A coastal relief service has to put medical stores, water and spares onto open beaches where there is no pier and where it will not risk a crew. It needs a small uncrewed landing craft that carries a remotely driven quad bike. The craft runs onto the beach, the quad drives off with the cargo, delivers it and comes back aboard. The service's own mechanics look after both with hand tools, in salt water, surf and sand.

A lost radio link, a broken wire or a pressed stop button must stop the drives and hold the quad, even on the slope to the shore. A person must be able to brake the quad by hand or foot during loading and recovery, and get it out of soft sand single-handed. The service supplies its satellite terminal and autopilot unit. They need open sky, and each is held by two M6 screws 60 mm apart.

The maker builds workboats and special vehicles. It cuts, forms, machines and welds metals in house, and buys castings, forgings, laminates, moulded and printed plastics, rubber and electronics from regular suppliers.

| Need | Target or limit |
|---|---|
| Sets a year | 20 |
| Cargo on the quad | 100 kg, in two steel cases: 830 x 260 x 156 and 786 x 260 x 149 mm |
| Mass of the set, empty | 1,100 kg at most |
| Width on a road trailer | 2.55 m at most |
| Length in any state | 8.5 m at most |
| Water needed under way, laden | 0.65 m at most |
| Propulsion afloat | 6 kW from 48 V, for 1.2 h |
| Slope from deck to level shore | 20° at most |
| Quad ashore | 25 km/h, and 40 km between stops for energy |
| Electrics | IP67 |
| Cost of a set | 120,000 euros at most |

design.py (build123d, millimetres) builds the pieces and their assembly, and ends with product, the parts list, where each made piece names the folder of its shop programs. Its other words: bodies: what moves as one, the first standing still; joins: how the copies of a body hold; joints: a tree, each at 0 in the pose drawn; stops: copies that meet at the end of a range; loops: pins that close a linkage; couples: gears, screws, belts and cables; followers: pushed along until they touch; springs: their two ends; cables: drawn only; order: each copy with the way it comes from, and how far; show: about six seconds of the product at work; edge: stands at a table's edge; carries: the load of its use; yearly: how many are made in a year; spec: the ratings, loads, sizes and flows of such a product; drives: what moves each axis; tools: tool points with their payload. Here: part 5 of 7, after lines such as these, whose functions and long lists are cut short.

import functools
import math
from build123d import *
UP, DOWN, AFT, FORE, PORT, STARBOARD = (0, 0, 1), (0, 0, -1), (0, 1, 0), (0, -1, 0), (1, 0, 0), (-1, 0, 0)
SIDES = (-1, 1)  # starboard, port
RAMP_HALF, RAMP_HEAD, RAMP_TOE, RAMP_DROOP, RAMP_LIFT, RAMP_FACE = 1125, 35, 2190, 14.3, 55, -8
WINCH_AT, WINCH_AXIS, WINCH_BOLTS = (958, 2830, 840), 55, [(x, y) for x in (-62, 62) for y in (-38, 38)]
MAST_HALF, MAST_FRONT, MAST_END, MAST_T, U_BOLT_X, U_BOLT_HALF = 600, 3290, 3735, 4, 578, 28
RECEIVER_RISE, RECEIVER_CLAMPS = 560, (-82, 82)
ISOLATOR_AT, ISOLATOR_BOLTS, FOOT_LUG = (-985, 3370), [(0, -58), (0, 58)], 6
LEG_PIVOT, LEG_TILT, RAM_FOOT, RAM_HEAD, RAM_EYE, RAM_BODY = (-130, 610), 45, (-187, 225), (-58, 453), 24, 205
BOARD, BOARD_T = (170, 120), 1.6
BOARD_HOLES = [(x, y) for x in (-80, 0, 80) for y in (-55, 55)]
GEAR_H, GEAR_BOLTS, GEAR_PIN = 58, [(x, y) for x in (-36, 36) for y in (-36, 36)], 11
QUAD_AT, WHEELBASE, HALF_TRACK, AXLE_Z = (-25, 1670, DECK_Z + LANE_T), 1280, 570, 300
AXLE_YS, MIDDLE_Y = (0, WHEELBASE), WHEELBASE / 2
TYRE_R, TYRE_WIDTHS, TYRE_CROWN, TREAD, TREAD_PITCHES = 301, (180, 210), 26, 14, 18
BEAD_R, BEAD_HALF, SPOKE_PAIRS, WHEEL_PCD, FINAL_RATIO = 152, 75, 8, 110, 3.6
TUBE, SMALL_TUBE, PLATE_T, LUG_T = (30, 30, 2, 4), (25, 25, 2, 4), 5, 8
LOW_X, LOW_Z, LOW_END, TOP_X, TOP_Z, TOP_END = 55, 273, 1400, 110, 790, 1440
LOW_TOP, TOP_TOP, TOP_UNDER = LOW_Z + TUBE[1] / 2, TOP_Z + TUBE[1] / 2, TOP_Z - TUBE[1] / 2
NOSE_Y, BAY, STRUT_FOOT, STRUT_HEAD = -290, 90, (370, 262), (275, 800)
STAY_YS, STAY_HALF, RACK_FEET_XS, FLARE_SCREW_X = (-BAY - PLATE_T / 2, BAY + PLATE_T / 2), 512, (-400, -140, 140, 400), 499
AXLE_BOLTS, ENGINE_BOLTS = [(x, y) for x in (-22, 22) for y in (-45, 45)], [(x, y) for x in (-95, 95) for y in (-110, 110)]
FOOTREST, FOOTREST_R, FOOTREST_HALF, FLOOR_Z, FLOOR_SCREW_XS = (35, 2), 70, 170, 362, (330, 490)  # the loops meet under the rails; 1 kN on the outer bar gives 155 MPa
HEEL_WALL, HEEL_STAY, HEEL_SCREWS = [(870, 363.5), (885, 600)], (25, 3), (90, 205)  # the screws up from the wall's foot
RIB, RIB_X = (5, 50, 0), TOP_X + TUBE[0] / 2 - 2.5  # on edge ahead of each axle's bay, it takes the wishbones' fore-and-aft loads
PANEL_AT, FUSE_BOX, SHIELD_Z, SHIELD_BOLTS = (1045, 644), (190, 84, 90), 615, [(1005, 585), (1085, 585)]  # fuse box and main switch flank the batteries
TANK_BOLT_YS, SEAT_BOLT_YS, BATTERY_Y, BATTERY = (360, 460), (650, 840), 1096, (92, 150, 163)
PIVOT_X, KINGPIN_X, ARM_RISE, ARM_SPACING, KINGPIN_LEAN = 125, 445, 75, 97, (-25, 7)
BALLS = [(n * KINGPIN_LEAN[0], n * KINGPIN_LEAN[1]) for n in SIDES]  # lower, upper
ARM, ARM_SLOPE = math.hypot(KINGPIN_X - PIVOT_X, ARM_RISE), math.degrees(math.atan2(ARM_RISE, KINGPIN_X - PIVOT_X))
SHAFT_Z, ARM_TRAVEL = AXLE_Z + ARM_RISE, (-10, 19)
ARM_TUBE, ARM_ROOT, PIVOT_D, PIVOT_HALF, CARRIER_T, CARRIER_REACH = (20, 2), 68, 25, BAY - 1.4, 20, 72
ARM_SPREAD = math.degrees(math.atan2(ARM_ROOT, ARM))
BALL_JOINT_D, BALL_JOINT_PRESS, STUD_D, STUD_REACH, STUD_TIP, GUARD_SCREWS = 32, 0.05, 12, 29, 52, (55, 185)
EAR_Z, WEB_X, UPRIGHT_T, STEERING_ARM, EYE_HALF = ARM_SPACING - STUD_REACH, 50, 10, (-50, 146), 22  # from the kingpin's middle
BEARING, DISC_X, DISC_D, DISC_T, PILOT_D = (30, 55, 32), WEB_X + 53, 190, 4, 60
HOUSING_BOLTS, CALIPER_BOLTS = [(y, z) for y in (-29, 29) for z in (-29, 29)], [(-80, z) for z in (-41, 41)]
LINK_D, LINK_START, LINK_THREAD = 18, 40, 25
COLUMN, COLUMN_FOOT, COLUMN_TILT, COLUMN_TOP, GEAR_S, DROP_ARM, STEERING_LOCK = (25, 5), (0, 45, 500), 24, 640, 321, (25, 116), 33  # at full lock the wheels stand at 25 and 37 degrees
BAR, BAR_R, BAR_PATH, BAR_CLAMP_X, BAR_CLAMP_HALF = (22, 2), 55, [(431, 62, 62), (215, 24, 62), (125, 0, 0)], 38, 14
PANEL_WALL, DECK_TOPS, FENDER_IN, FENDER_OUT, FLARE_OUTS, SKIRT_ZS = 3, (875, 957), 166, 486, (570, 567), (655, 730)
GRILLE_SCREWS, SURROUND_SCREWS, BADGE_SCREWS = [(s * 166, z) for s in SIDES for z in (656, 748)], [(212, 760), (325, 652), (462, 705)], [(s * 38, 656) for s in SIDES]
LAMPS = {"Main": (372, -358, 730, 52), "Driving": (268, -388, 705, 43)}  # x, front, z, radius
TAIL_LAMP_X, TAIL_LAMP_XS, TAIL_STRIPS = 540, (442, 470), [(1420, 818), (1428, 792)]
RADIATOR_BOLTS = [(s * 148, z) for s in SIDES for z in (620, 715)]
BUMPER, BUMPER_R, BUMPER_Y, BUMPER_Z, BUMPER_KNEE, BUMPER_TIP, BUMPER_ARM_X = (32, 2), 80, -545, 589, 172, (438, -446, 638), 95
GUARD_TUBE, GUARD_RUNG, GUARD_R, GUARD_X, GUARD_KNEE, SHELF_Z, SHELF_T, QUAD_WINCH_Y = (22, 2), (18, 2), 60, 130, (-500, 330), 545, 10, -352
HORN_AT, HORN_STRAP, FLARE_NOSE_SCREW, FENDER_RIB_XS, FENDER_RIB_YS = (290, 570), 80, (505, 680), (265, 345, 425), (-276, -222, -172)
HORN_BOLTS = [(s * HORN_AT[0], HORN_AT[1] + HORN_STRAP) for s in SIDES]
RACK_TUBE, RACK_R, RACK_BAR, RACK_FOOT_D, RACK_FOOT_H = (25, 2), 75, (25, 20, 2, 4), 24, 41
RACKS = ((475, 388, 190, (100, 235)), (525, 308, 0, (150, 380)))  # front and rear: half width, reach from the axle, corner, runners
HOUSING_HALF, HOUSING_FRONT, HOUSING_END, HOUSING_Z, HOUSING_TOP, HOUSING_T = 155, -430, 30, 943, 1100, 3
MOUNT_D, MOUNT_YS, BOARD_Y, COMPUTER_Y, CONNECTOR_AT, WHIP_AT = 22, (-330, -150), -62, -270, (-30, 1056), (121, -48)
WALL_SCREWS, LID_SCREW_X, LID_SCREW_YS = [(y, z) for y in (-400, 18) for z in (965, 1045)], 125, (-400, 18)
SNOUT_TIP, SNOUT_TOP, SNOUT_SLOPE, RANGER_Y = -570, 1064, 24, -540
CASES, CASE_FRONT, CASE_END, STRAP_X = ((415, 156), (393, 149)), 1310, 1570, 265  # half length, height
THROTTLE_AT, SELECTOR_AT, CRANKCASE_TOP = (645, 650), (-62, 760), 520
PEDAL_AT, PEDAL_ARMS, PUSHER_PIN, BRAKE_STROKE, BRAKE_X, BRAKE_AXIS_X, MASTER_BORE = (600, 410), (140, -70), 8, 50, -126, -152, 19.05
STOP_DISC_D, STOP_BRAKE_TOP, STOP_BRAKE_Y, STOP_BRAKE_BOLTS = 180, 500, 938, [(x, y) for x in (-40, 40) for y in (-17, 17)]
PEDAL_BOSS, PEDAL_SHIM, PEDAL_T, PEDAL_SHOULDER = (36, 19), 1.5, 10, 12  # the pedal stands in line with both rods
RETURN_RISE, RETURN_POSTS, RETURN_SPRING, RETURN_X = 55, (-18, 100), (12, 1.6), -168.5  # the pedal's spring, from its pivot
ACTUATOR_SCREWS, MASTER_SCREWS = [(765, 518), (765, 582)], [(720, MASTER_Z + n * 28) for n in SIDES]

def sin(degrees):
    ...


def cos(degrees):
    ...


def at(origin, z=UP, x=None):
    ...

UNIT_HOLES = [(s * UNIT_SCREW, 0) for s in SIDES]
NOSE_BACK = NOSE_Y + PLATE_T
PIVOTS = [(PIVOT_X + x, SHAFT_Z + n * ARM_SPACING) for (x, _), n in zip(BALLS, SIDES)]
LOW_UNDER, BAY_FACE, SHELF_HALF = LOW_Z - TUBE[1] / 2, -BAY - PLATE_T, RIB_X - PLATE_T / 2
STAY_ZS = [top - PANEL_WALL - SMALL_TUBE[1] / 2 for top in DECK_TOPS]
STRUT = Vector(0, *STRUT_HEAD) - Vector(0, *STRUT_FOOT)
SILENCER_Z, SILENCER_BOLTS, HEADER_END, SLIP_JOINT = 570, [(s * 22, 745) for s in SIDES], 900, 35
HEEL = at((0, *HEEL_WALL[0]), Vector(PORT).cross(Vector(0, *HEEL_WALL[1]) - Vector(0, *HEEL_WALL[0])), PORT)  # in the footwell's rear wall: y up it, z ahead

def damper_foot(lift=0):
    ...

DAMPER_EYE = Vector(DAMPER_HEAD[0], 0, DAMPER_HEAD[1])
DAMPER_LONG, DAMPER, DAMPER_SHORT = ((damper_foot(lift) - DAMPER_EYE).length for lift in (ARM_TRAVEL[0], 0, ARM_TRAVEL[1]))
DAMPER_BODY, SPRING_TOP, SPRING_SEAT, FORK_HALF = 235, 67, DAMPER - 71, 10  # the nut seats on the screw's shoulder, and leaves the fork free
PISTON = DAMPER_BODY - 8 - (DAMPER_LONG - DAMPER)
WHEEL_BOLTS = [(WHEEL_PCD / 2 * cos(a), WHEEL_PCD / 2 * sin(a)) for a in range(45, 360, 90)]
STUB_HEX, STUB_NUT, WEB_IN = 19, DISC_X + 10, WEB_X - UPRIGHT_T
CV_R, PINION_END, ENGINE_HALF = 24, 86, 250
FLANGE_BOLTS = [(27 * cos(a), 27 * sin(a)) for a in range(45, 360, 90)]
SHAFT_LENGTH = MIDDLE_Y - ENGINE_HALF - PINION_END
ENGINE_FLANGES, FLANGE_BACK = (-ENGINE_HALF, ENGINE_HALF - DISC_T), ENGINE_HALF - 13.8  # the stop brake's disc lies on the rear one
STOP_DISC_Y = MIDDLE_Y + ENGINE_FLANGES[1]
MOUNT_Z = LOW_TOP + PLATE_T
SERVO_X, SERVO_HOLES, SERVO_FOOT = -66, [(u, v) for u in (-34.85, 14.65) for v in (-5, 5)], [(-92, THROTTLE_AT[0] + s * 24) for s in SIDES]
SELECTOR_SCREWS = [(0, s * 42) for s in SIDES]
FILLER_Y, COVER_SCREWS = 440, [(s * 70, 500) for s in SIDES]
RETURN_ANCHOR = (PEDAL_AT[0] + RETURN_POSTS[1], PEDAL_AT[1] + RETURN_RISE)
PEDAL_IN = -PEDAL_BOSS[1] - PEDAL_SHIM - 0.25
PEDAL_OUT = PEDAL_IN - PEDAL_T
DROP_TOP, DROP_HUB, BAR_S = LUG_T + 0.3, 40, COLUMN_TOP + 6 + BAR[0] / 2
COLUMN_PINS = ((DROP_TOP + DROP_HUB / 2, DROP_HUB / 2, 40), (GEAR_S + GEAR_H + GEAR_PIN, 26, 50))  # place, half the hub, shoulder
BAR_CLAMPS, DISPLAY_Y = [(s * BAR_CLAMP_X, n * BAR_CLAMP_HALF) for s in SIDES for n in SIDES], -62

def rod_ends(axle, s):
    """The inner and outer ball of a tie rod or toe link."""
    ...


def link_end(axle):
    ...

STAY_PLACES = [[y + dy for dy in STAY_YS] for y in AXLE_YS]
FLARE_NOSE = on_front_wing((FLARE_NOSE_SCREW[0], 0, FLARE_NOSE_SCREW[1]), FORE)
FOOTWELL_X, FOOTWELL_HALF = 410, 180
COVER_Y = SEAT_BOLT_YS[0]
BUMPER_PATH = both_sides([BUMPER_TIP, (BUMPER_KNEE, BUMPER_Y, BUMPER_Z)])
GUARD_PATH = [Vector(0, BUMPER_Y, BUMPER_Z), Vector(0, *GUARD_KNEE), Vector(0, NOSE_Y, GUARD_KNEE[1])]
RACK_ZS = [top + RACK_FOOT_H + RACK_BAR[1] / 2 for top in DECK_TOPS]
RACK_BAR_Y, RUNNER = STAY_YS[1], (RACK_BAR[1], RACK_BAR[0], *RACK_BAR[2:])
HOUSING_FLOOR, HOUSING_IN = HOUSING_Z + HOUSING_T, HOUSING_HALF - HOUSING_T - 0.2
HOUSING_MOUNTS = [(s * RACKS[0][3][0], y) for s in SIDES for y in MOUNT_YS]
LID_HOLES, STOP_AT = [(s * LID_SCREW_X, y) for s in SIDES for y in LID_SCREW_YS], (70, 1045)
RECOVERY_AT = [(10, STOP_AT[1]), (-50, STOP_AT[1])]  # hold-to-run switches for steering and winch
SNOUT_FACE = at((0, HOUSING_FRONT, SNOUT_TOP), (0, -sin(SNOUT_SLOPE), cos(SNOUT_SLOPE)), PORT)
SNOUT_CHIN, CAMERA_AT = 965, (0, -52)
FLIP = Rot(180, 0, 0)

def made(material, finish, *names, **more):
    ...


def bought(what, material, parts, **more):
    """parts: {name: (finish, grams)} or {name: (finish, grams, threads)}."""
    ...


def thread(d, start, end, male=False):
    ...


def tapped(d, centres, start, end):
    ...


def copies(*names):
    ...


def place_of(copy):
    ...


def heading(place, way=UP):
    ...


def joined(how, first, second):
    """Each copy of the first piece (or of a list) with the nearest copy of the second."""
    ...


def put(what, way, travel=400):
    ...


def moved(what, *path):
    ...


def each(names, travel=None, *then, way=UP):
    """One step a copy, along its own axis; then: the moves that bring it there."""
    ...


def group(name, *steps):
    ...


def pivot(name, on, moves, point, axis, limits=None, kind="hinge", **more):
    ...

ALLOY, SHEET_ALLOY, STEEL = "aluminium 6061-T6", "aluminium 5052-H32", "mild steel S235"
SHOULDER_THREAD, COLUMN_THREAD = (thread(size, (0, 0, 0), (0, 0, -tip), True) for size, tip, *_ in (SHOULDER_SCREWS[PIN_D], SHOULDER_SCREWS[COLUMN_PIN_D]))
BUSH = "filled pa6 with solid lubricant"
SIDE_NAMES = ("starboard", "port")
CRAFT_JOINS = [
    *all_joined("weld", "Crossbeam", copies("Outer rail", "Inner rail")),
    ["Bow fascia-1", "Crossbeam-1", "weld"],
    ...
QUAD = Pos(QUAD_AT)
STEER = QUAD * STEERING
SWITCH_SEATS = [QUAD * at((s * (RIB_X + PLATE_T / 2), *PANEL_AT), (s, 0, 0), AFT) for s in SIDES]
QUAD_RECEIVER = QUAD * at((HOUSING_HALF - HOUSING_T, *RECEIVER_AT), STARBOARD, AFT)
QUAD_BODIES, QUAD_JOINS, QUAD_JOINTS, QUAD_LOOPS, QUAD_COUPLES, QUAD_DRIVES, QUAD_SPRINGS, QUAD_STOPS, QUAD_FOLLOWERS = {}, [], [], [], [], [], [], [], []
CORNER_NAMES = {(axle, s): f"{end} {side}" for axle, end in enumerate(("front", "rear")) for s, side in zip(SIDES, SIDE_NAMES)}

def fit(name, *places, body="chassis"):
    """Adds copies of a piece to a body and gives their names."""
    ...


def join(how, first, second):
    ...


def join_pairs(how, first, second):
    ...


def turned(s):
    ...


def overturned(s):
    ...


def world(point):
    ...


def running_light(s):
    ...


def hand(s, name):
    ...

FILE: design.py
def build_frame():
    """MIG welded on a jig, then powder coated."""
    lower = fit("Lower frame rail", *(QUAD * Pos(s * LOW_X, 0, LOW_Z) for s in SIDES))
    upper = fit("Upper frame rail", *(QUAD * Pos(s * TOP_X, 0, TOP_Z) for s in SIDES))
    walls = [copy for name, ys in zip(("Front bulkhead", "Rear bulkhead"), STAY_PLACES) for copy in fit(name, *(QUAD * Pos(0, y, 0) for y in ys))]
    stay_places = [QUAD * Pos(0, y, z) for ys, z in zip(STAY_PLACES, STAY_ZS) for y in ys]
    stays = fit("Body stay", *stay_places[:-1]) + fit("Tail stay", stay_places[-1])
    rail_sleeves = fit("Rail sleeve", *(QUAD * Pos(s * TOP_X, y, TOP_Z) for y in (*TANK_BOLT_YS, *SEAT_BOLT_YS) for s in SIDES))
    stay_sleeves = fit("Stay sleeve", *(stay_places[-1] * at((s * x, 0, 0), AFT) for s in SIDES for x in TAIL_LAMP_XS))
    struts = fit("Frame strut", *(QUAD * Pos(0, MIDDLE_Y, 0) * turned(n) * at((s * n * (TOP_X - TUBE[0] / 2 - SMALL_TUBE[0] / 2), STRUT_FOOT[0] - MIDDLE_Y, STRUT_FOOT[1]), STRUT, PORT) for n in SIDES for s in SIDES))
    plates = fit("Axle plate", *(QUAD * Pos(0, y, LOW_TOP) for y in AXLE_YS)) + fit("Engine plate", QUAD * Pos(0, MIDDLE_Y, LOW_TOP))
    nose, brake, shelf = fit("Nose plate", QUAD), fit("Brake plate", QUAD), fit("Winch shelf", QUAD * Pos(0, QUAD_WINCH_Y, SHELF_Z))
    foot, head = fit("Column foot", STEER), fit("Column plate", STEER)
    toe = fit("Toe link bracket", QUAD * Pos(0, WHEELBASE, SHAFT_Z + EAR_Z))
    pivot_boss = fit("Pedal boss", QUAD * at((BRAKE_X, *PEDAL_AT), STARBOARD))
    lugs = fit("Damper bracket", *(QUAD * Pos(0, y + KINGPIN_LEAN[1], 0) * turned(s) * Pos(DAMPER_EYE) for y in AXLE_YS for s in SIDES))
    rests = fit("Footrest", *(QUAD * Pos(0, MIDDLE_Y, 0) * turned(s) for s in SIDES))
    heels = fit("Heel stay", *(QUAD * Pos(s * x, 0, 0) for x in FLOOR_SCREW_XS for s in SIDES))
    gussets = fit("Pivot gusset", *(QUAD * Pos(0, y, LOW_UNDER + PLATE_T / 2) * overturned(s) for y in AXLE_YS for s in SIDES))
    webs = fit("Nose web", *(QUAD * Pos(s * RIB_X, 0, 0) for s in SIDES))
    ribs = fit("Bulkhead rib", *(QUAD * Pos(s * RIB_X, WHEELBASE + BAY_FACE - RIB[1] / 2, 0) for s in SIDES))
    panels, bridge = fit("Switch panel", *(QUAD * Pos(s * RIB_X, 0, 0) for s in SIDES)), fit("Stop brake plate", QUAD * Pos(0, STOP_BRAKE_Y, STOP_BRAKE_TOP))
    braces = [copy for s in SIDES for copy in fit(hand(s, "guard stay"), QUAD)]
    plugs = fit("Bumper plug", *(QUAD * at(tip, Vector(tip) - knee) for tip, knee in (BUMPER_PATH[:2], BUMPER_PATH[:-3:-1])))
    tray = fit("Battery tray", QUAD * Pos(0, BATTERY_Y, TOP_TOP - BATTERY[2] - 2))
    bumper, arms = fit("Bumper", QUAD), fit("Bumper arm", *(QUAD * Pos(s * BUMPER_ARM_X, BUMPER_Y, BUMPER_Z) for s in SIDES))
    guards, up = fit("Winch guard", *(QUAD * Pos(s * GUARD_X, 0, 0) for s in SIDES)), (GUARD_PATH[0] - GUARD_PATH[1]).normalized()
    rungs = fit("Guard rung", QUAD * at(GUARD_PATH[0] - up * 46, up, PORT), QUAD * at(GUARD_PATH[1] + (0, 65, 0), AFT, PORT))
    for first, second in ((lower + upper, walls + nose), (lower, plates), (upper, head + tray), (brake, plates[2:]), (foot, walls[1:2]), (toe, walls[3:]), (shelf + arms + guards, nose), (arms + guards, bumper), (rungs, guards), (pivot_boss, brake), (stay_sleeves, stays[-1:]),
                          (gussets[:2] + webs, walls[:1]), (gussets[2:] + ribs, walls[2:3]), (webs, nose + shelf), (bridge, struts[:2]), (rests[:1], rests[1:]), (braces, bumper)):
        join("weld", first, second)
    for first, second in ((stays, walls), (struts, lower * 2), (struts, upper * 2), (lugs, upper * 2), (rests, lower), (rail_sleeves, upper * 4),
                          (heels, rests * 2), (gussets, lower * 2), (webs + ribs, gussets), (webs + ribs + panels, upper * 3), (panels, ribs), (braces, guards)):
        join_pairs("weld", first, second)
    join("press", plugs, bumper)
    return [*put(lower, UP), *put(plates, UP), *put(walls, UP, 600), *put(struts, UP), *put(upper[:1], STARBOARD), *put(upper[1:], PORT), *put(nose, FORE), *put(tray, UP), *put(stays, UP), *put(rail_sleeves, UP, 40), *put(stay_sleeves, AFT, 40),
            *moved(foot, (0, 400, 0), (500, 0, 0)), *put(head, UP), *put(toe, AFT), *each(lugs, 400, way=PORT), *put(brake, STARBOARD), *put(pivot_boss, STARBOARD), *each(rests, 400, way=PORT), *put(heels, AFT),
            *put(gussets, DOWN), *(step for k, s in enumerate(SIDES) for step in put([webs[k], ribs[k]], (s, 0, 0)) + put(panels[k], (s, 0, 0))), *put(bridge, UP), *put(shelf, FORE),
            *group("bumper", put(guards, UP), put(rungs[:1], up), put(rungs[1:], AFT), put(braces[0], STARBOARD), put(braces[1], PORT), put(bumper, up), put(arms, AFT)), *put("@bumper", FORE), *each(plugs)]


def build_wishbone(axle, s, level):
    name = f"{CORNER_NAMES[axle, s]} {('lower', 'upper')[level]} arm"
    root = QUAD * Pos(s * PIVOTS[level][0], AXLE_YS[axle], PIVOTS[level][1])
    arm = root * Pos(0, BALLS[level][1], 0) * turned(s) * Rot(0, ARM_SLOPE, 0)
    legs = {n: arm * at((0, n * ARM_ROOT, 0), (cos(ARM_SPREAD), -n * sin(ARM_SPREAD), 0), (0, 0, n)) for n in SIDES}
    guarded, up = not axle and not level, heading(arm)
    tube = fit("Pivot tube", root * Rot(90, 0, 0), body=name)
    tubes = fit("Guard leg" if guarded else "Arm leg", legs[-s], body=name) + fit("Arm leg", legs[s], body=name)
    carrier = fit("Ball carrier", arm * Pos(ARM, 0, 0), body=name)
    bushes = fit("Pivot bush", *(root * at((0, n * PIVOT_HALF, 0), (0, n, 0)) for n in SIDES), body=name)
    socket = fit("Ball joint socket", arm * Pos(ARM, 0, 0) * (Pos() if level else FLIP), body=name)
    stud = fit("Ball joint stud", Pos(place_of(socket[0]).position) * (Pos() if level else FLIP), body=f"{CORNER_NAMES[axle, s]} upright")
    join("weld", tubes, tube + carrier), join("press", bushes, tube), join("press", socket, carrier)
    steps = [put(tube, UP), each(tubes, 100), put(carrier, heading(arm, PORT))]
    if level:
        lug = fit("Damper lug", arm, body=name)
        join("weld", lug, carrier)
        steps.append(put(lug, up))
    steps += [each(bushes), put(fit("Pivot sleeve", root * Rot(90, 0, 0)), AFT, 200), put(socket + stud, -up if level else up, 100)]
    if guarded:
        steps += [put(fit("Arm guard", legs[-s] * at((0, -ARM_TUBE[0] / 2 - 2, 0), (0, -s, 0), UP), body=name), FORE),
                  each(fit("Guard screw", *(legs[-s] * at((0, -ARM_TUBE[0] / 2 - 4, t), FORE) for t in GUARD_SCREWS), body=name))]
    out = Vector(s * 900, 0, 0)
    bolt, nut = fit("Pivot bolt", root * at((0, BAY + PLATE_T, 0), AFT)), fit("Pivot nut", root * at((0, -BAY - PLATE_T, 0), FORE))
    stud_nut = fit("Stud nut", place_of(stud[0]) * Pos(0, 0, -STUD_REACH - UPRIGHT_T) * FLIP, body=f"{CORNER_NAMES[axle, s]} upright")
    nut_way = [(s * 60, 0, 0), (0, 0, -300)] if not level else [(0, -60, 0), out] if axle else [(-s * PIVOTS[1][0], 0, 0), (0, 0, -400)]
    return root.position, [*group(name, *steps), *(moved(f"@{name}", (0, 0, 120), out) if level else put(f"@{name}", DOWN)), *each(bolt, None, out), *each(nut, 22, *nut_way), *each(stud_nut, 13.3, (0, -50, 0), -out / 30)]


def build_corner(axle, s):
    """Upright, hub, wishbones and coil-over; it gives their steps, and those of the wheel."""
    name, y = CORNER_NAMES[axle, s], AXLE_YS[axle]
    king, corner, out = QUAD * Pos(s * KINGPIN_X, y, AXLE_Z), QUAD * Pos(0, y + KINGPIN_LEAN[1], 0) * turned(s), Vector(s, 0, 0)
    hub_axis, knuckle, wheel = king * at((0, 0, 0), out, AFT), f"{name} upright", f"{name} wheel"
    web, housing = fit("Upright web", king * overturned(s), body=knuckle), fit("Bearing housing", hub_axis, body=knuckle)
    ears = [copy for piece, n in zip(("Lower ear", "Upper ear"), SIDES) for copy in fit(piece, king * Pos(0, 0, n * (EAR_Z - UPRIGHT_T / 2)) * overturned(s), body=knuckle)]
    rings = fit("Bearing outer ring", hub_axis * Pos(0, 0, WEB_X), body=knuckle) + fit("Bearing inner ring", hub_axis * Pos(0, 0, WEB_X), body=wheel)
    hub, disc_ = fit("Wheel hub", hub_axis, body=wheel), fit("Brake disc", hub_axis * Pos(0, 0, DISC_X), body=wheel)
    caliper = fit("Caliper", king * overturned(s), body=knuckle)
    bolts = fit("Upright bolt", *(king * at((s * WEB_IN, *p), -out) for p in HOUSING_BOLTS + CALIPER_BOLTS), body=knuckle)
    join("weld", ears, web), join("press", rings[:1], housing), join("press", rings[1:], hub)
    steps = [*group(knuckle, put(housing, UP), put(rings, -out), group(f"{name} knuckle", put(web, UP), put(ears, -out)), put(f"@{name} knuckle", -out), each(bolts[:4], 100), put(hub, out), put(disc_, out), put(caliper, FORE), each(bolts[4:], 100)),
             *put(f"@{knuckle}", out), *each(fit("Hub nut", hub_axis * Pos(0, 0, STUB_NUT), body=wheel), 100)]
    (low, lower_steps), (high, upper_steps) = (build_wishbone(axle, s, level) for level in (0, 1))

    way = (damper_foot() - DAMPER_EYE).normalized()
    strut = corner * at(DAMPER_EYE, way, (way.Z, 0, -way.X))
    body, collar, rod = fit("Damper body", strut, body=f"{name} damper"), fit("Spring collar", strut, body=f"{name} damper"), fit("Damper rod", strut, body=f"{name} damper rod")
    spring = fit("Coil spring", strut * Pos(0, 0, SPRING_TOP), body=f"{name} damper")
    eyes = ((strut, f"{name} damper"), (strut * Pos(0, 0, DAMPER), f"{name} damper rod"))
    pins = [copy for piece, n in (("Damper bolt", -1), ("Damper nut", 1)) for eye, on in eyes for copy in fit(piece, eye * at((0, s * FORK_HALF, 0), (0, n * s, 0)), body=on)]
    bushes = [copy for (eye, _), on in zip(eyes, ("chassis", f"{name} upper arm")) for copy in fit("Damper bush", eye * at((0, -LUG_T / 2, 0), AFT), body=on)]
    QUAD_JOINS.extend(joined("press", bushes[:1], "Damper bracket") + joined("press", bushes[1:], "Damper lug"))
    steps += [*lower_steps, *upper_steps, *each(bushes, 12, out * 700), *group(f"{name} coil-over", put(body + rod, UP), put(spring, -heading(strut)), put(collar, -heading(strut), 120)),
              *moved(f"@{name} coil-over", heading(strut, STARBOARD) * 40, out * 700), *each(pins, 38, out * 700)]

    rim = fit("Rim", hub_axis * Pos(0, 0, HALF_TRACK - KINGPIN_X), body=wheel)
    tyre_ = fit(("Front tyre", "Rear tyre")[axle], QUAD * Pos(s * HALF_TRACK, y, AXLE_Z), body=wheel)
    wheel_bolts = fit("Wheel bolt", *(hub_axis * Pos(u, v, DISC_X + DISC_T + 18) for u, v in WHEEL_BOLTS), body=wheel)

    lower_ball, upper_ball = (king.position + (s * u, v, n * ARM_SPACING) for (u, v), n in zip(BALLS, SIDES))
    QUAD_JOINTS.extend([
        pivot(f"{name} suspension", "chassis", f"{name} lower arm", low, (0, -s, 0), list(ARM_TRAVEL)),
        pivot(f"{name} upper arm", "chassis", f"{name} upper arm", high, (0, -s, 0)),
        pivot(knuckle, f"{name} lower arm", knuckle, lower_ball, UP, kind="ball"),
        pivot(wheel, knuckle, wheel, king.position + out * (WEB_X + BEARING[2] / 2), PORT),
        pivot(f"{name} damper", "chassis", f"{name} damper", strut.position, AFT),
        pivot(f"{name} damper rod", f"{name} damper", f"{name} damper rod", (strut * Pos(0, 0, PISTON)).position, heading(strut), [DAMPER_SHORT - DAMPER, DAMPER_LONG - DAMPER], "slide"),
        pivot(f"{name} half-shaft", "chassis", f"{name} half-shaft", world((s * PIVOT_X, y, SHAFT_Z)), (cos(ARM_SLOPE), 0, -s * sin(ARM_SLOPE)), kind="ball")])
    QUAD_LOOPS.extend([
        {"between": [f"{name} upper arm", knuckle], "at": list(upper_ball), "axis": list(UP), "type": "ball"},
        {"between": [f"{name} upper arm", f"{name} damper rod"], "at": list(eyes[1][0].position), "axis": list(AFT)},
        {"between": [f"{name} half-shaft", wheel], "at": list(king.position), "axis": list(PORT), "type": "ball"}])
    QUAD_STOPS.extend({"joint": f"{name} suspension", "at": end, "between": body + rod} for end in ARM_TRAVEL)
    QUAD_SPRINGS.append({"copy": spring[0], "from": [f"{name} damper", list(place_of(spring[0]).position)], "to": [f"{name} damper rod", list((strut * Pos(0, 0, SPRING_SEAT)).position)]})
    return steps, [*put(rim + tyre_, out), *put(wheel_bolts, out, 200)]


def build_link(axle, s):
    """A tie rod in front, a toe link behind."""
    name, knuckle = f"{CORNER_NAMES[axle, s]} link", f"{CORNER_NAMES[axle, s]} upright"
    inner, outer = (world(p) for p in rod_ends(axle, s))
    way = (outer - inner).normalized()
    ends = ((inner, Vector(UP) if axle else heading(STEER), way, "chassis" if axle else "column"), (outer, Vector(UP), -way, knuckle))
    frames = [at(p, axis - way * axis.dot(way), x) for p, axis, x, _ in ends]
    rod, eyes = fit("Toe link" if axle else "Tie rod", frames[0], body=name), fit("Rod end eye", *frames, body=name)
    balls, bolts = ([copy for p, axis, _, on in ends for copy in fit(piece, at(p + axis * rise, axis), body=on)] for piece, rise in (("Rod end ball", 0), ("Rod end bolt", EYE_HALF)))
    nuts = [copy for (p, axis, _, on), t in zip(ends, (LUG_T, UPRIGHT_T)) for copy in fit("Rod end nut", at(p - axis * (EYE_HALF + t), -axis), body=on)]
    QUAD_JOINTS.append(pivot(name, ends[0][3], name, inner, way, kind="ball"))
    QUAD_LOOPS.append({"between": [name, knuckle], "at": list(outer), "axis": list(UP), "type": "ball"})
    out = Vector(s * 900, 60, 0)
    return [*group(name, put(rod, UP), put([eyes[0], balls[0]], -way, 60), put([eyes[1], balls[1]], way, 60)), *moved(f"@{name}", (0, 25, 25), out), *each(bolts, None, out), *each(nuts, None, (s * 900, 0, -350))]


def build_drive_line():
    """Engine, final drives and shafts, with the throttle and selector actuators."""
    axles = [QUAD * Pos(0, y, SHAFT_Z) * turned(n) for y, n in zip(AXLE_YS, (1, -1))]
    steps = []
    for axle, (end, place) in enumerate(zip(("front", "rear"), axles)):
        unit, output, pinion = fit("Final drive", place), fit("Drive output", place, body=f"{end} axle"), fit("Drive pinion", place, body="drive line")
        QUAD_COUPLES.append({"follows": f"{end} axle", "drive": "drive line", "ratio": 1 / FINAL_RATIO, "between": output + pinion, "unit": True})
        for s in SIDES:
            name = CORNER_NAMES[axle, s]
            shaft = fit("Half-shaft", QUAD * Pos(s * PIVOT_X, AXLE_YS[axle], SHAFT_Z) * turned(s) * Rot(0, ARM_SLOPE, 0), body=f"{name} half-shaft")
            joint = fit("Outer joint", QUAD * Pos(s * KINGPIN_X, AXLE_YS[axle], AXLE_Z) * turned(s), body=f"{name} wheel")
            unit += shaft + joint
            QUAD_COUPLES.extend([{"follows": f"{name} half-shaft.turn", "drive": f"{end} axle", "ratio": 1, "between": shaft + output, "unit": True},
                                 {"follows": f"{name} wheel", "drive": f"{name} half-shaft.turn", "ratio": 1, "between": joint + shaft, "unit": True}])
        QUAD_JOINTS.append(pivot(f"{end} axle", "chassis", f"{end} axle", place.position, PORT))
        steps += [*moved(unit + output + pinion, (0, 0, 28), (-1200, 0, 0)), *put(fit("Mounting bolt", *(QUAD * at((x, AXLE_YS[axle] + y, LOW_TOP), DOWN) for x, y in AXLE_BOLTS)), DOWN, 100)]

    throttle, selector = QUAD * Pos(0, *THROTTLE_AT), QUAD * Pos(*SELECTOR_AT, CRANKCASE_TOP)
    servo = throttle * at((SERVO_X, 0, 0), PORT, UP)
    engine, crank = fit("Engine", QUAD), fit("Engine shaft", QUAD * Pos(0, MIDDLE_Y, SHAFT_Z), body="drive line")
    rest = fit("Variator cover", QUAD) + fit("Exhaust header", QUAD) + fit("Throttle drum", throttle, body="throttle") + fit("Selector shaft", selector, body="selector")
    coupling, bracket = fit("Servo coupling", throttle, body="throttle"), fit("Servo bracket", QUAD)
    servo_parts = fit("Servo case", servo) + fit("Servo spline", servo, body="throttle") + fit("Servo horn", servo, body="throttle")
    selector_parts = fit("Selector motor", selector) + fit("Selector output", selector, body="selector")
    screws = fit("Bracket bolt", *(QUAD * Pos(x, y, CRANKCASE_TOP + 8) for x, y in SERVO_FOOT), *(selector * Pos(x, y, 8) for x, y in SELECTOR_SCREWS))
    steps += [*group("engine", put(engine + crank + rest, UP), put(coupling, STARBOARD),
                     group("servo", put(bracket, UP), put(servo_parts, PORT), put(fit("Servo screw", *(servo * Pos(u, v, 2.5) for u, v in SERVO_HOLES)), PORT, 40)), put("@servo", STARBOARD),
                     moved(selector_parts, (0, 0, 14), (-300, 0, 0)), each(screws, None, (-300, 0, 0))),
              *moved("@engine", (0, 0, 72), (275, 0, 0), (0, 0, 800)), *put(fit("Mounting bolt", *(QUAD * at((x, MIDDLE_Y + y, LOW_TOP), DOWN) for x, y in ENGINE_BOLTS)), DOWN, 100)]
    steps += [*moved(fit("Stop brake", QUAD), (0, 0, -2), (0, 130, 0), (900, 0, 0)), *put(fit("Stop brake bolt", *(QUAD * Pos(x, STOP_BRAKE_Y + y, STOP_BRAKE_TOP + PLATE_T) for x, y in STOP_BRAKE_BOLTS)), UP),
              *moved(fit("Stop disc", QUAD * at((0, STOP_DISC_Y, SHAFT_Z), AFT, PORT), body="drive line"), (0, 0, 4), (-900, 0, 0))]
    for y in (PINION_END, MIDDLE_Y + ENGINE_HALF):
        steps += put(fit("Propeller shaft", QUAD * Pos(0, y, SHAFT_Z), body="drive line"), DOWN, 200)
        for end, way in ((y + 8, AFT), (y + SHAFT_LENGTH - 8, FORE)):
            bolt = "Stop brake bolt" if y > MIDDLE_Y and way == AFT else "Flange bolt"
            for x, z in FLANGE_BOLTS:
                steps += each(fit(bolt, QUAD * at((x, end, SHAFT_Z + z), way), body="drive line"), None, *([(0, 0, -200)] if z < 0 else [(1.5 * x, 0, 0), Vector(way) * 70, (math.copysign(900, x), 0, 0)]))
    lugs = [QUAD * Pos(x, WHEELBASE + BAY, z) for x, z in SILENCER_BOLTS]
    silencer, clamp = fit("Silencer", QUAD), fit("Exhaust clamp", QUAD * Pos(0, HEADER_END - SLIP_JOINT + 2, SILENCER_Z))
    join("clamp", clamp, silencer)
    steps += [*group("silencer", put(silencer, UP), put(clamp, FORE, 40)), *put("@silencer", AFT, 800),
              *each(fit("Silencer bolt", *(p * at((0, PLATE_T + 4, 0), AFT) for p in lugs)), 200), *each(fit("Silencer nut", *(p * at((0, 0, 0), FORE) for p in lugs)), None, (0, 0, 300))]
    QUAD_JOINTS.extend([pivot("drive line", "chassis", "drive line", world((0, MIDDLE_Y, SHAFT_Z)), AFT), pivot("throttle", "chassis", "throttle", throttle.position, PORT, [0, 80]),
                        pivot("selector", "chassis", "selector", selector.position, UP, [-50, 50])])
    QUAD_DRIVES.extend([{"joint": "drive line", "by": engine + crank, "rated": 270, "peak": 340, "speed": 5700, "brake": True},
                        {"joint": "throttle", "by": servo_parts[:2], "rated": 1.2, "peak": 3.4, "speed": 400}, {"joint": "selector", "by": selector_parts, "rated": 10, "peak": 15, "speed": 60, "brake": True}])
    return steps


def build_brake():
    pedal = QUAD * Pos(BRAKE_X, *PEDAL_AT)
    pins = [QUAD * Pos(BRAKE_AXIS_X, PEDAL_AT[0], PEDAL_AT[1] + arm) for arm in PEDAL_ARMS]
    lever, tread = fit("Brake pedal", pedal, body="pedal"), fit("Pedal tread", pedal, body="pedal")
    actuator, master = fit("Actuator case", QUAD) + fit("Actuator rod", pins[0], body="brake rod"), fit("Master cylinder", QUAD) + fit("Master piston", pins[1], body="master piston")
    join("weld", lever, tread)
    QUAD_JOINTS.extend([pivot("brake", "chassis", "brake rod", pins[0].position + (0, 120, 0), FORE, [0, BRAKE_STROKE], "slide"),
                        pivot("pedal", "chassis", "pedal", pedal.position + (PEDAL_IN - PEDAL_T / 2, 0, 0), PORT, [0, math.degrees(math.atan2(BRAKE_STROKE, PEDAL_ARMS[0]))]),
                        pivot("master piston", "chassis", "master piston", pins[1].position + (0, 90, 0), AFT, [0, -BRAKE_STROKE * PEDAL_ARMS[1] / PEDAL_ARMS[0]], "slide")])
    posts = []
    for on, screw, y, face, head in (("pedal", "Pedal post", RETURN_POSTS[0], PEDAL_OUT, -51), ("chassis", "Anchor post", RETURN_POSTS[1], 0, -49.2)):
        post, nut = (fit(name, pedal * at((x, y, RETURN_RISE), STARBOARD), body=on) for name, x in ((screw, head), ("Jam nut", face)))
        posts += [*group(f"{on} spring post", put(post, UP), put(nut, PORT, 30)), *put(f"@{on} spring post", STARBOARD, 700)]
    hooks = [pedal * at((RETURN_X - BRAKE_X, y + 3 * n, RETURN_RISE), AFT) for y, n in zip(RETURN_POSTS, (1, -1))]
    spring = fit("Return spring", hooks[0])
    QUAD_SPRINGS.append({"copy": spring[0], "from": ["pedal", list(hooks[0].position)], "to": ["chassis", list(hooks[1].position)]})
    # The springs keep the master piston on the pedal, and the pedal on the actuator's nose; a foot can brake without the actuator.
    QUAD_FOLLOWERS.extend([{"joint": "pedal", "between": lever + actuator[1:], "toward": -1}, {"joint": "master piston", "between": master[1:] + lever, "toward": -1}])
    QUAD_DRIVES.append({"joint": "brake", "by": actuator, "rated": 1000, "peak": 1400, "speed": 120, "brake": True})
    out = ((-30, 0, 0), (-20, 0, 90), (-700, 0, 0))
    seat = pedal * at((-PEDAL_BOSS[1], 0, 0), STARBOARD)
    return [*group("pedal", put(lever, UP), put(tread, STARBOARD), put(fit("Pedal screw", seat), STARBOARD, 40), put(fit("Pedal shim", seat), PORT, 40)), *moved("@pedal", *out), *moved(master, *out),
            *posts, *moved(spring, (0, 0, 30), (-700, 0, 0)), *put(actuator, STARBOARD, 700),
            *(step for p in ACTUATOR_SCREWS + MASTER_SCREWS for step in moved(fit("Bracket bolt", QUAD * at((BRAKE_X - 12, *p), STARBOARD)), (-75, 0, 0), (-700, 0, 250)))]

def build_steering():
    """The gear goes in before the tank, the column after its cover."""
    up, seat = heading(STEER), STEER * Pos(0, 0, GEAR_S)
    bush, gear = fit("Column bush", STEER * Pos(0, 0, -2)), fit("Steering gear", seat) + fit("Steering output", seat, body="column")
    arm, hub, column, plate = (fit(name, STEER, body="column") for name in ("Drop arm", "Drop arm hub", "Steering column", "Handlebar plate"))
    middle = Pos((STEER * Pos(0, 0, BAR_S)).position)
    handlebar, clamps = fit("Handlebar", middle, body="column"), fit("Handlebar clamp", *(STEER * Pos(s * BAR_CLAMP_X, 0, BAR_S) * Rot(0, 0, 90) for s in SIDES), body="column")
    join("press", bush, ["Column foot-1"]), join("weld", arm, hub), join("weld", column, plate)
    first = [*each(bush, 30, (900, 0, 0)), *put(gear, up), *each(fit("Steering gear bolt", *(seat * at((x, y, -6), DOWN) for x, y in GEAR_BOLTS)), 90, (900, 0, 0)),
             *group("drop arm", put(arm, UP), put(hub, up)), *moved("@drop arm", up * 20, (0, 95, 0), (900, 0, 0))]
    controls = []
    for s in SIDES:
        tip, knee = (Vector(s * x, y, z) for x, y, z in BAR_PATH[:2])
        out = (tip - knee).normalized()
        end, grip = middle * at(tip, UP, out * s), fit("Grip", middle * at(tip, -out), body="column")
        join("glue", grip, handlebar)
        controls += [put(fit(hand(s, "lever"), end, body="column"), out), each(fit("Lever screw", end * at((-156 * s, BAR[0] / 2 + 12, 0), AFT), body="column"), 40), put(grip, out)]
    under = STEER * Pos(0, 0, COLUMN_TOP)
    then = [*group("column", put(column, UP), put(plate, up), put(handlebar, up), put(clamps, up), put(fit("Clamp nut", *(under * at((x, y, 0), DOWN) for x, y in BAR_CLAMPS), body="column"), -up, 30), *controls,
                   put(fit("Display", under * Pos(0, DISPLAY_Y, 6), body="column"), up), put(fit("Unit screw", *(under * at((x, DISPLAY_Y, 0), DOWN) for x, _ in UNIT_HOLES), body="column"), -up, 30)), *put("@column", up, 800)]
    for name, (s, half, shoulder), aft in zip(("Drop arm bolt", "Column bolt"), COLUMN_PINS, (300, 0)):  # the lower one comes in behind the coil springs
        then += each(fit(name, STEER * at((shoulder - half, 0, s), STARBOARD), body="column"), 70, (-900, aft, 0))
        then += each(fit("Column nut", STEER * at((half, 0, s), PORT), body="column"), 70, (900, aft, 0))
    QUAD_JOINTS.append(pivot("steering", "chassis", "column", seat.position + up * (GEAR_H / 2), up, [-STEERING_LOCK, STEERING_LOCK]))
    QUAD_DRIVES.append({"joint": "steering", "by": gear, "rated": 120, "peak": 180, "speed": 30, "brake": True})  # braked tyres ask 60 N m, a 100 mm stone 115
    return first, then


def build_nose():
    """Winch, radiator, grille and lamps."""
    place = QUAD * Pos(0, QUAD_WINCH_Y, SHELF_Z) * Rot(0, 180, 0)
    winch = fit("Winch frame", place) + fit("Winch drum", place, body="quad winch") + fit("Winch fairlead", place) + fit("Winch knob", place) + fit("Winch hook", QUAD * Pos(0, QUAD_WINCH_Y - 97, SHELF_Z - WINCH_AXIS))
    QUAD_JOINTS.append(pivot("quad winch", "chassis", "quad winch", (place * Pos(0, 0, WINCH_AXIS)).position, PORT))
    QUAD_DRIVES.append({"joint": "quad winch", "by": winch[:2], "rated": 100, "peak": 370, "speed": 100, "brake": True})
    surrounds = [copy for s in SIDES for copy in fit(hand(s, "lamp surround"), QUAD)]
    spots = GRILLE_SCREWS + [(s * x, z) for s in SIDES for x, z in SURROUND_SCREWS]
    steps = [*put(winch, STARBOARD, 700), *put(fit("Shelf bolt", *(place * at((x, y, -SHELF_T), DOWN) for x, y in WINCH_BOLTS)), UP),
             *put(fit("Radiator", QUAD), PORT, 800), *put(fit("Unit screw", *(QUAD * at((x, NOSE_Y, z), FORE) for x, z in RADIATOR_BOLTS)), FORE),
             *moved(fit("Grille", QUAD) + surrounds, (0, -8, 0), (0, 0, 400)), *each(fit("Panel screw", *(QUAD * at((x, NOSE_BACK, z), AFT) for x, z in spots)), 40),
             *put(fit("Badge plate", QUAD), FORE), *each(fit("Panel screw", *(QUAD * at((x, -455, z), FORE) for x, z in BADGE_SCREWS)))]
    for s, surround in zip(SIDES, surrounds):
        for kind, (x, _, z, _) in LAMPS.items():
            seat = QUAD * at((s * x, NOSE_Y, z), FORE)
            steps += [*put(fit(f"{kind} lamp", seat) + fit(f"{kind} lens", seat), FORE), *each(fit("Lamp nut", seat * at((0, 0, -PLATE_T), DOWN)))]
        strip = fit("LED strip", running_light(s))
        join("glue", strip, [surround])
        horn = QUAD * at((s * HORN_AT[0], NOSE_BACK, HORN_AT[1]), FORE, UP)
        steps += [*put(strip, FORE), *put(fit("Horn", horn), DOWN), *each(fit("Horn bolt", horn * at((HORN_STRAP, 0, -2), DOWN)))]
    return steps


def build_switches():
    """Heat shield, fuse box and main switch, on the panels beside the batteries."""
    spots = [QUAD * at((s * (RIB_X + PLATE_T / 2), *p), (s, 0, 0)) for s in SIDES for p in SHIELD_BOLTS]
    return [*moved(fit("Heat shield", QUAD), (0, 0, -275), (0, -50, 0), (600, 0, 0)), *each(fit("Unit screw", *spots)), *each(fit("Shield nut", *(p * at((0, 0, -PLATE_T - 1), DOWN) for p in spots)), None, (0, 0, -80), (600, 0, 0)),
            *put(fit("Fuse box", SWITCH_SEATS[0]), STARBOARD), *put(fit("Main switch", SWITCH_SEATS[1]) + fit("Main switch knob", SWITCH_SEATS[1]), PORT),
            *each(fit("Switch bolt", *(p * Pos(x, y, FOOT_LUG) for p in SWITCH_SEATS for x, y in ISOLATOR_BOLTS)))]


def build_middle():
    """Batteries, tank and seat; then the covers beside them, and the tank's."""
    rail_bolts = [QUAD * at((s * TOP_X, y, TOP_UNDER - (PANEL_WALL if y > TANK_BOLT_YS[0] else 0)), DOWN) for y in (*TANK_BOLT_YS, *SEAT_BOLT_YS) for s in SIDES]
    bolts = fit("Seat bolt", *rail_bolts)
    return [*put(fit("Quad battery", *(QUAD * Pos(s * (BATTERY[0] / 2 + 0.3), BATTERY_Y, TOP_TOP - BATTERY[2]) for s in SIDES)), UP), *put(fit("Battery clamp", QUAD * Pos(0, BATTERY_Y, TOP_TOP)), UP),
            *each(fit("Panel screw", *(QUAD * Pos(s * TOP_X, BATTERY_Y, TOP_TOP + 3) for s in SIDES))), *put(fit("Fuel tank", QUAD) + fit("Seat", QUAD), UP),
            *each(fit("Side cover", *(QUAD * Pos(0, COVER_Y, 0) * turned(s) for s in SIDES)), 500, way=PORT),
            *(step for bolt, s in zip(bolts, SIDES * 3) for step in each([bolt], 50, (0, -250, 0), (s * 900, 0, 0))), *each(bolts[6:], 50, (0, 60, 0), (0, 0, -100)),
            *put(fit("Tank cover", QUAD), UP), *put(fit("Unit screw", *(QUAD * Pos(x, y, 938) for x, y in COVER_SCREWS)), UP, 100)]


def build_body(axle):
    """Fenders and flares; the rack's bolts clamp the fenders to the stays."""
    end, top, name = ("front", "rear")[axle], DECK_TOPS[axle], ("Front", "Rear")[axle]
    steps = []
    for s in SIDES if axle else ():
        pod = fit(hand(s, "tail lamp"), QUAD)
        lights = fit("Tail lens", QUAD * Pos(s * (TAIL_LAMP_X + 2), 1405, 852)) + fit("LED strip", *(QUAD * at((s * TAIL_LAMP_X, y, z), (s, 0, 0), AFT) for y, z in TAIL_STRIPS))
        join("glue", lights, pod)
        steps += [*put(pod, AFT), *put(lights, (s, 0, 0)), *each(fit("Tail lamp bolt", *(QUAD * at((s * x, STAY_PLACES[1][1] - SMALL_TUBE[0] / 2, STAY_ZS[1]), FORE) for x in TAIL_LAMP_XS)), 60)]
    for s in SIDES:
        flare = fit(hand(s, f"{end} flare"), QUAD)
        steps += [*moved(fit(hand(s, f"{end} fender"), QUAD), (0, 0, 70), (s * 600, 0, 400)), *moved(flare, (0, 0, 70), (s * 600, 0, 400))]
        if not axle:
            reflector = fit(hand(s, "reflector"), QUAD)
            join("glue", reflector, flare)
            (x, y, z), (u, v, w) = (FLARE_NOSE * Pos(0, 0, PANEL_WALL)).position, heading(FLARE_NOSE)
            steps += [*put(reflector, (s, 0, 0)), *each(fit("Panel screw", QUAD * at((s * x, y, z), (s * u, v, w))))]
    steps += [*put(fit("Tail cover" if axle else "Bonnet", QUAD), UP), *each(fit("Panel screw", *(QUAD * Pos(s * FLARE_SCREW_X, y, top) for s in SIDES for y in STAY_PLACES[axle])))]

    rack, feet = QUAD * Pos(0, AXLE_YS[axle], RACK_ZS[axle]) * turned(1 if axle else -1), [QUAD * Pos(x, y, top) for x in RACK_FEET_XS for y in STAY_PLACES[axle]]
    xs, out = [s * x for x in RACKS[axle][3] for s in SIDES], heading(rack, AFT)
    hoop, near, far = fit(f"{name} rack hoop", rack), fit(f"{name} rack end", rack * Pos(0, -RACK_BAR_Y, 0)), fit(f"{name} rack bar", rack * Pos(0, RACK_BAR_Y, 0))
    runners, rungs, legs = fit(f"{name} runner", *(rack * Pos(x, 0, 0) for x in xs)), fit("Rack rung", *(rack * Pos(x, 0, 0) for x in xs)), fit("Rack foot", *feet)
    sleeves = [] if axle else fit("Runner sleeve", *(QUAD * Pos(x, y, RACK_ZS[0]) for x, y in HOUSING_MOUNTS))
    QUAD_JOINS.extend(joined("weld", sleeves, runners))
    join("weld", near + far + runners, hoop), join("weld", runners + rungs, far), join("weld", rungs, near)
    join_pairs("weld", legs, (near + far if axle else far + near) * len(RACK_FEET_XS))
    return [*steps, *group(f"{end} rack", put(hoop, UP), put(runners, -out), put(far, -out), put(rungs, -out), put(near, -out), put(legs + sleeves, DOWN)), *put(f"@{end} rack", UP),
            *put(fit("Rack bolt", *(p * Pos(0, 0, RACK_FOOT_H + RACK_BAR[1]) for p in feet)), UP, 200),
            *(step for p, x in zip(feet, sorted(2 * RACK_FEET_XS)) for step in each(fit("Rack nut", p * at((0, 0, -PANEL_WALL - SMALL_TUBE[1]), DOWN)), 14, (math.copysign(410, x) - x, 0, 0), (0, 0, -250)))]


def build_footwells():
    wells = fit("Footwell", *(QUAD * Pos(s * FOOTWELL_X, 0, 0) for s in SIDES))
    screws = fit("Panel screw", *(QUAD * Pos(s * x, MIDDLE_Y + n * FOOTREST_HALF, FLOOR_Z + PANEL_WALL) for s in SIDES for x in FLOOR_SCREW_XS for n in SIDES))
    heels = [QUAD * HEEL * Pos(s * x, y, PANEL_WALL / 2) for s in SIDES for x in FLOOR_SCREW_XS for y in HEEL_SCREWS]
    return [*put(wells[:1], STARBOARD), *put(wells[1:], PORT), *put(screws, UP, 600),
            *each(fit("Unit screw", *heels)), *each(fit("Heel nut", *(p * at((0, 0, -PANEL_WALL - HEEL_STAY[1]), DOWN) for p in heels)))]


def build_housing():
    # Seams and screws are shut with a bead of sealant, and the lid lies on butyl tape
    tray, standoffs = fit("Housing tray", QUAD), fit("Board standoff", *(QUAD * Pos(x, BOARD_Y + y, HOUSING_Z) for x, y in BOARD_HOLES))
    board, plug, face = QUAD * Pos(0, BOARD_Y, HOUSING_Z + 12), QUAD * at((-HOUSING_HALF, *CONNECTOR_AT), STARBOARD, AFT), QUAD * SNOUT_FACE
    stop, ranger, lid = QUAD * at((STOP_AT[0], HOUSING_END, STOP_AT[1]), AFT), QUAD * Pos(0, RANGER_Y, SNOUT_CHIN - 3), QUAD * Pos(0, 0, HOUSING_TOP + HOUSING_T)
    whips, rack_top = [lid * Pos(s * WHIP_AT[0], WHIP_AT[1], 0) for s in SIDES], RACK_ZS[0] + RACK_BAR[1] / 2
    clamps = [QUAD_RECEIVER * Pos(x, s * U_BOLT_HALF) for x in RECEIVER_CLAMPS for s in SIDES]
    recovery = [QUAD * at((x, HOUSING_END, z), AFT) for x, z in RECOVERY_AT]
    join("press", standoffs, tray)
    return [
        *group("housing", put(tray, UP), put(standoffs, DOWN, 30), put(fit("Drive board", board), UP), put(fit("Board screw", *(board * Pos(x, y, BOARD_T) for x, y in BOARD_HOLES)), UP),
               put(fit("Stop receiver", QUAD_RECEIVER), UP), each(fit("Unit screw", *(p * at((0, 0, -HOUSING_T), DOWN) for p in clamps))), each(fit("Housing nut", *(p * Pos(0, 0, MAST_T) for p in clamps))),
               put(fit("Computer", QUAD * Pos(0, COMPUTER_Y, HOUSING_FLOOR)), UP), put(fit("Unit screw", *(QUAD * at((x, COMPUTER_Y, HOUSING_Z), DOWN) for x, _ in UNIT_HOLES)), DOWN),
               put(fit("Loom connector", plug), STARBOARD), each(fit("Unit screw", *(plug * at((x, 0, -HOUSING_T), DOWN) for x, _ in UNIT_HOLES)), None, (0, 0, 200)),
               group("snout", put(fit("Snout", QUAD), UP), put(fit("Range sensor", ranger) + fit("Range window", ranger), DOWN), each(fit("Unit screw", *(ranger * Pos(x, 0, 8) for x, _ in UNIT_HOLES)), None, (0, 300, 0)),
                     put(fit("Camera shield", face), heading(face)), put(fit("Nose camera", face * Pos(*CAMERA_AT, 3)), heading(face)), each(fit("Aerial nut", face * at((*CAMERA_AT, -4), DOWN)), 14, (0, 300, 0))), put("@snout", FORE),
               group("back", put(fit("Housing back", QUAD), UP), put(fit("Stop button", stop), AFT), put(fit("Stop contacts", stop * Pos(0, 0, -4)), FORE),
                     put(fit("Recovery switch", *recovery), AFT), put(fit("Recovery contacts", *(p * Pos(0, 0, -4) for p in recovery)), FORE)), put("@back", AFT),
               each(fit("Panel screw", *(QUAD * at((s * HOUSING_HALF, *p), (s, 0, 0)) for s in SIDES for p in WALL_SCREWS)))),
        *put(fit("Housing mount", *(QUAD * Pos(x, y, rack_top) for x, y in HOUSING_MOUNTS)), UP), *put("@housing", UP),
        *put(fit("Housing bolt", *(QUAD * Pos(x, y, HOUSING_FLOOR) for x, y in HOUSING_MOUNTS)), UP), *each(fit("Housing nut", *(QUAD * at((x, y, rack_top - RACK_BAR[1]), DOWN) for x, y in HOUSING_MOUNTS)), 15),
        *group("housing lid", put(fit("Housing lid", QUAD * Pos(0, 0, HOUSING_TOP)), UP), put(fit("Whip aerial", *whips), UP), put(fit("Aerial nut", *(p * at((0, 0, -HOUSING_T), DOWN) for p in whips)), DOWN)),
        *put("@housing lid", UP), *put(fit("Visor", QUAD), UP), *put(fit("Visor screw", *(lid * Pos(x, y, 5) for x, y in LID_HOLES[::2])) + fit("Panel screw", *(lid * Pos(x, y, 0) for x, y in LID_HOLES[1::2])), UP)]


def build_cargo():
    deck = QUAD * Pos(0, 0, RACK_ZS[1] + RACK_BAR[1] / 2)
    lower, upper, straps = fit("Lower case", deck), fit("Upper case", deck * Pos(0, 0, CASES[0][1])), fit("Cargo strap", *(QUAD * Pos(s * STRAP_X, 0, RACK_ZS[1]) for s in SIDES))
    join("rests", lower, copies("Rear runner")), join("rests", upper, lower), join("tie", straps, upper)
    return [*put(lower, UP), *put(upper, UP), {"put": straps, "in_place": "tied"}]


def build_quad():
    frame, drive_line, (gear, column) = build_frame(), build_drive_line(), build_steering()
    corners = [build_corner(*corner) for corner in CORNER_NAMES]
    return group("quad", frame, build_switches(), gear, drive_line, build_brake(), *(steps for steps, _ in corners), build_middle(), column, *(build_link(*corner) for corner in CORNER_NAMES),
                 build_nose(), build_footwells(), build_body(0), build_body(1), build_housing(), *(wheel for _, wheel in corners), build_cargo())


QUAD_ORDER = [*build_quad(), *moved("@quad", (0, 0, 60), (0, -4000, 0))]
DECK_RUN = QUAD_AT[1] + WHEELBASE  # until the rear axle stands over the hinge and the quad lies along the ramp
ASHORE = DECK_RUN + RAMP_TOE + 2 * TYRE_R
QUAD_JOINTS.insert(0, pivot("quad travel", "craft", "chassis", world((0, WHEELBASE, AXLE_Z)), FORE, {"slide": [0, ASHORE], "turn": [0, RAMP_DROOP - 0.5]}, "turn-slide", about=list(PORT), loose=True, after={"quad travel.slide": DECK_RUN}))  # the tyres drive and steer it by friction


def driven(distance=0, pitch=0, steering=0, brake=BRAKE_STROKE):
    """The joints of the quad when it has rolled so far."""
    return {"quad travel.slide": distance, "quad travel.turn": pitch, "drive line": round(FINAL_RATIO * math.degrees(distance / AXLE_Z)), "steering": steering, "brake": brake,
            **{f"{name} suspension": 0 for name in CORNER_NAMES.values()}}


def under_way(turns, rudder, tilt=LEG_TILT):
    """The joints of both outboards."""
    return {f"{side} {joint}": value for side in SIDE_NAMES for joint, value in (("propeller", 360 * turns), ("rudder", rudder), ("tilt", tilt))}


BLACK, OLIVE, TRIM_BLACK = "#1c1d1f paint", "#56551f plastic", "#35353a plastic"
ENGINE_UNIT = "single-cylinder petrol engine 580 cc, 30 kW, liquid-cooled, with starter motor, 30 A alternator, belt variator and two-range gearbox with parking pawl and CAN output speed sensor, electrics IP67"
AXLE_UNIT = "drive axle: bevel gearbox 3.6:1 with limited-slip differential and two booted constant-velocity half-shafts"
QUAD_PIECES = {
    **made(STEEL, BLACK, "Lower frame rail", "Upper frame rail", "Front bulkhead", "Rear bulkhead", "Frame strut", "Body stay", "Tail stay", "Rail sleeve", "Stay sleeve", "Runner sleeve", "Axle plate", "Engine plate", "Damper bracket",
           "Pivot gusset", "Bulkhead rib", "Nose web", "Stop brake plate", "Heel stay", "Port guard stay", "Starboard guard stay",
           "Toe link bracket", "Battery tray", "Battery clamp", "Column foot", "Column plate", "Bumper", "Bumper arm", "Winch guard", "Guard rung", "Pivot tube", "Arm leg", "Guard leg", "Damper lug",
           "Steering column", "Drop arm", "Drop arm hub", "Handlebar plate", "Handlebar", "Pedal tread", "Front rack hoop", "Rear rack hoop", "Front rack end", "Rear rack end", "Front rack bar",
           "Rear rack bar", "Front runner", "Rear runner", "Rack rung", "Rack foot"),
    **made(STEEL, BLACK, "Brake plate", threads=[t for p in (*ACTUATOR_SCREWS, *MASTER_SCREWS, RETURN_ANCHOR) for t in thread(6, (BRAKE_X, *p), (BRAKE_X + 6, *p))]),
    **made(STEEL, BLACK, "Pedal boss", threads=thread(10, (0, 0, PEDAL_BOSS[1]), (0, 0, 0))),
    **made("alloy steel 42CrMo4", "chrome", "Pivot sleeve"),
    **made(STEEL, BLACK, "Brake pedal", threads=thread(6, (PEDAL_OUT, RETURN_POSTS[0], RETURN_RISE), (PEDAL_IN, RETURN_POSTS[0], RETURN_RISE))),
    **{name: entry for axle, link_name in enumerate(("Tie rod", "Toe link")) for name, entry in made(STEEL, "zinc steel", link_name, threads=[
        *thread(12, (LINK_START, 0, 0), (LINK_START + LINK_THREAD, 0, 0)), *thread(12, (link_end(axle), 0, 0), (link_end(axle) - LINK_THREAD, 0, 0))]).items()},
    **made(STEEL, BLACK, "Switch panel", threads=[t for _, z in ISOLATOR_BOLTS for t in thread(8, *((s * PLATE_T / 2, PANEL_AT[0], PANEL_AT[1] + z) for s in SIDES))]),
    **made(STEEL, BLACK, "Nose plate", threads=[t for x, z in HORN_BOLTS for t in thread(6, (x, NOSE_BACK, z), (x, NOSE_Y, z))]),
    **made("structural steel S355", BLACK, "Upright web", "Upper ear", "Lower ear", "Ball carrier", "Winch shelf", "Footrest"),
    **made("steel C45", "zinc steel", "Bearing housing", threads=tapped(8, HOUSING_BOLTS, WEB_X, WEB_X + 14)),
    **made("steel C45", "zinc steel", "Wheel hub", threads=tapped(10, WHEEL_BOLTS, DISC_X, DISC_X - 14)),
    **made("stainless steel 420", "stainless steel", "Brake disc", "Stop disc"),
    **made("spring steel", BLACK, "Coil spring"), **made("stainless steel 304", "stainless steel", "Return spring", "Heat shield"),
    **made("ABS", OLIVE, *(hand(s, f"{end} fender") for s in SIDES for end in ("front", "rear")), inside="#232326 plastic"),
    **made("ABS", TRIM_BLACK, *(hand(s, f"{end} flare") for s in SIDES for end in ("front", "rear"))),
    **made("ABS", "#45451c plastic", "Bonnet", "Tail cover"),
    **made("PP", "#232326 plastic", "Footwell", "Side cover", "Arm guard"),
    **made("PA12", TRIM_BLACK, "Grille", "Port lamp surround", "Starboard lamp surround", "Tank cover"),
    **made("PA12", "#2c3038 plastic", "Snout", "Visor", "Housing back", "Servo bracket", "Servo coupling"),
    **made(SHEET_ALLOY, "#74777c paint", "Housing tray", "Housing lid", "Camera shield"),
    **made(SHEET_ALLOY, "#232a33 paint", "Badge plate"),
    **made("acetal (POM)", "black plastic", "Housing mount"),
    **bought("hexagon bolt ISO 4014 M12 x 210, class 10.9", "steel", {"Pivot bolt": ("zinc steel", 200, thread(12, (0, 0, -161), (0, 0, -210), True))}),
    **bought("shoulder screw ISO 7379 12 x 12, M10", "steel", {"Pedal screw": ("blackened steel", 35, SHOULDER_THREAD)}),
    **bought("shim ring DIN 988 12 x 18 x 1.5", "steel", {"Pedal shim": ("steel", 1.7)}),
    **bought("shoulder screw ISO 7379 12 x 20, M10, zinc flake", "steel", {"Damper bolt": ("zinc steel", 42, SHOULDER_THREAD)}),
    **bought("shoulder screw ISO 7379 8 x 40, M6, 12.9, zinc flake", "steel", {"Drop arm bolt": ("zinc steel", 23, COLUMN_THREAD)}),
    **bought("shoulder screw ISO 7379 8 x 50, M6, 12.9, zinc flake", "steel", {"Column bolt": ("zinc steel", 27, COLUMN_THREAD)}),
    **bought("serrated flange nut M16, class 8, zinc plated, DIN 6923", "steel", {"Hub nut": ("zinc steel", 52, thread(16, (0, 0, 0), (0, 0, 16)))}),
    **bought("wrapped plain bush 12 x 14 x 8, steel-backed PTFE", "steel", {"Damper bush": ("bronze", 2.5)}),
    **bought("spring-applied disc brake caliper, 3.4 kN, released by a 12 V 3 A coil or a hand screw, IP67", "steel", {
        "Stop brake": ("black paint", 5200, tapped(8, [(x, STOP_BRAKE_Y + y) for x, y in STOP_BRAKE_BOLTS], STOP_BRAKE_TOP, STOP_BRAKE_TOP - 20))}),
    **bought("fuse and relay box 12 V, IP67: eight fuses, run relay, four CAN relays, 150 A reversing contactor", "PA6", {"Fuse box": ("black plastic", 1500)}),
    **bought("exhaust band clamp 40 to 43, M6", "stainless steel 304", {"Exhaust clamp": ("stainless steel", 80)}),
    **bought("sealed disc horn 78 mm with strap, 12 V 1.5 A, IP67", "steel", {"Horn": ("#2a2a2d paint", 220)}),
    **bought("end plug for tube 32 x 2", "HDPE", {"Bumper plug": ("black plastic", 6)}),
    **bought("flanged plain bush 16 x 18 x 17, flange 24, steel-backed PTFE", "steel", {"Pivot bush": ("bronze", 8)}),
    **bought("flanged plain bush 25 x 28 x 12, flange 35, plastic", BUSH, {"Column bush": ("dark grey plastic", 3)}),
    **bought("press-in ball joint 32 mm, 30 deg, stud with hexagon collar, shank 12 h7 and M10", "steel", {"Ball joint socket": ("blackened steel", 95), "Ball joint stud": ("zinc steel", 75, thread(10, (0, 0, 0.5 - STUD_REACH - UPRIGHT_T), (0, 0, -STUD_TIP), True))}),
    **bought("high-angle rod end M12 with jam nut, bore 10, 35 deg", "steel", {"Rod end eye": ("zinc steel", 90, thread(12, (40, 0, 0), (62, 0, 0), True)), "Rod end ball": ("chrome", 55)}),
    **bought("sealed double-row wheel bearing 30 x 55 x 32", "bearing steel", {"Bearing outer ring": ("steel", 180), "Bearing inner ring": ("steel", 110)}),
    **bought("gas damper 409 mm between forks, stroke 125, body M50 x 1.5", "steel", {"Damper body": ("black paint", 1100, thread(50, (0, 0, 42), (0, 0, 100), True)), "Damper rod": ("chrome", 750)}),
    **bought("spring collar M50 x 1.5", "aluminium", {"Spring collar": ("black paint", 140, thread(50, (0, 0, SPRING_TOP - 10), (0, 0, SPRING_TOP + 8)))}),
    **bought("floating hydraulic brake caliper with pads, piston 32", "aluminium", {"Caliper": ("aluminium", 850, [t for p in CALIPER_BOLTS for t in thread(8, (WEB_X, *p), (WEB_X + 14, *p))])}),
    **bought("quad wheel: 12 inch alloy rim, 4 x 110, with tubeless 24 inch tyre", "aluminium", {"Rim": ("#19191b paint", 3900)}),
    **bought("quad wheel: 12 inch alloy rim, 4 x 110, with tubeless 24 inch tyre", "rubber", {"Front tyre": ("#2b2826 rubber", 8500), "Rear tyre": ("#2b2826 rubber", 10500)}),
    **bought(AXLE_UNIT, "steel", {"Final drive": ("#3a3b3d paint", 5500, tapped(10, AXLE_BOLTS, MOUNT_Z - SHAFT_Z, MOUNT_Z - SHAFT_Z + 22)), "Drive output": ("blackened steel", 3800), "Half-shaft": ("#1c1c1c paint", 1900),
                                  "Drive pinion": ("steel", 550, [t for x, z in FLANGE_BOLTS for t in thread(8, (x, PINION_END, z), (x, PINION_END - 9.8, z))]),
                                  "Outer joint": ("blackened steel", 1000, thread(16, (STUB_NUT - 3, 0, 0), (STUB_NUT + 23, 0, 0), True))}),
    **bought("propeller shaft 304 mm with two universal joints and slip spline", "steel", {"Propeller shaft": ("black paint", 2100)}),
    **bought(ENGINE_UNIT, "aluminium", {
        "Engine": ("#3a3b3d paint", 62000, tapped(10, [(x, MIDDLE_Y + y) for x, y in ENGINE_BOLTS], MOUNT_Z, MOUNT_Z + 22) + tapped(6, SERVO_FOOT + [(SELECTOR_AT[0], SELECTOR_AT[1] + y) for _, y in SELECTOR_SCREWS], CRANKCASE_TOP, CRANKCASE_TOP - 14)),
        "Engine shaft": ("steel", 3400, [t for s, face in zip(SIDES, ENGINE_FLANGES) for x, z in FLANGE_BOLTS for t in thread(8, (x, face, z), (x, s * FLANGE_BACK, z))]),
        "Variator cover": ("black plastic", 12000), "Exhaust header": ("stainless steel", 700), "Throttle drum": ("brass", 70), "Selector shaft": ("steel", 45)}),
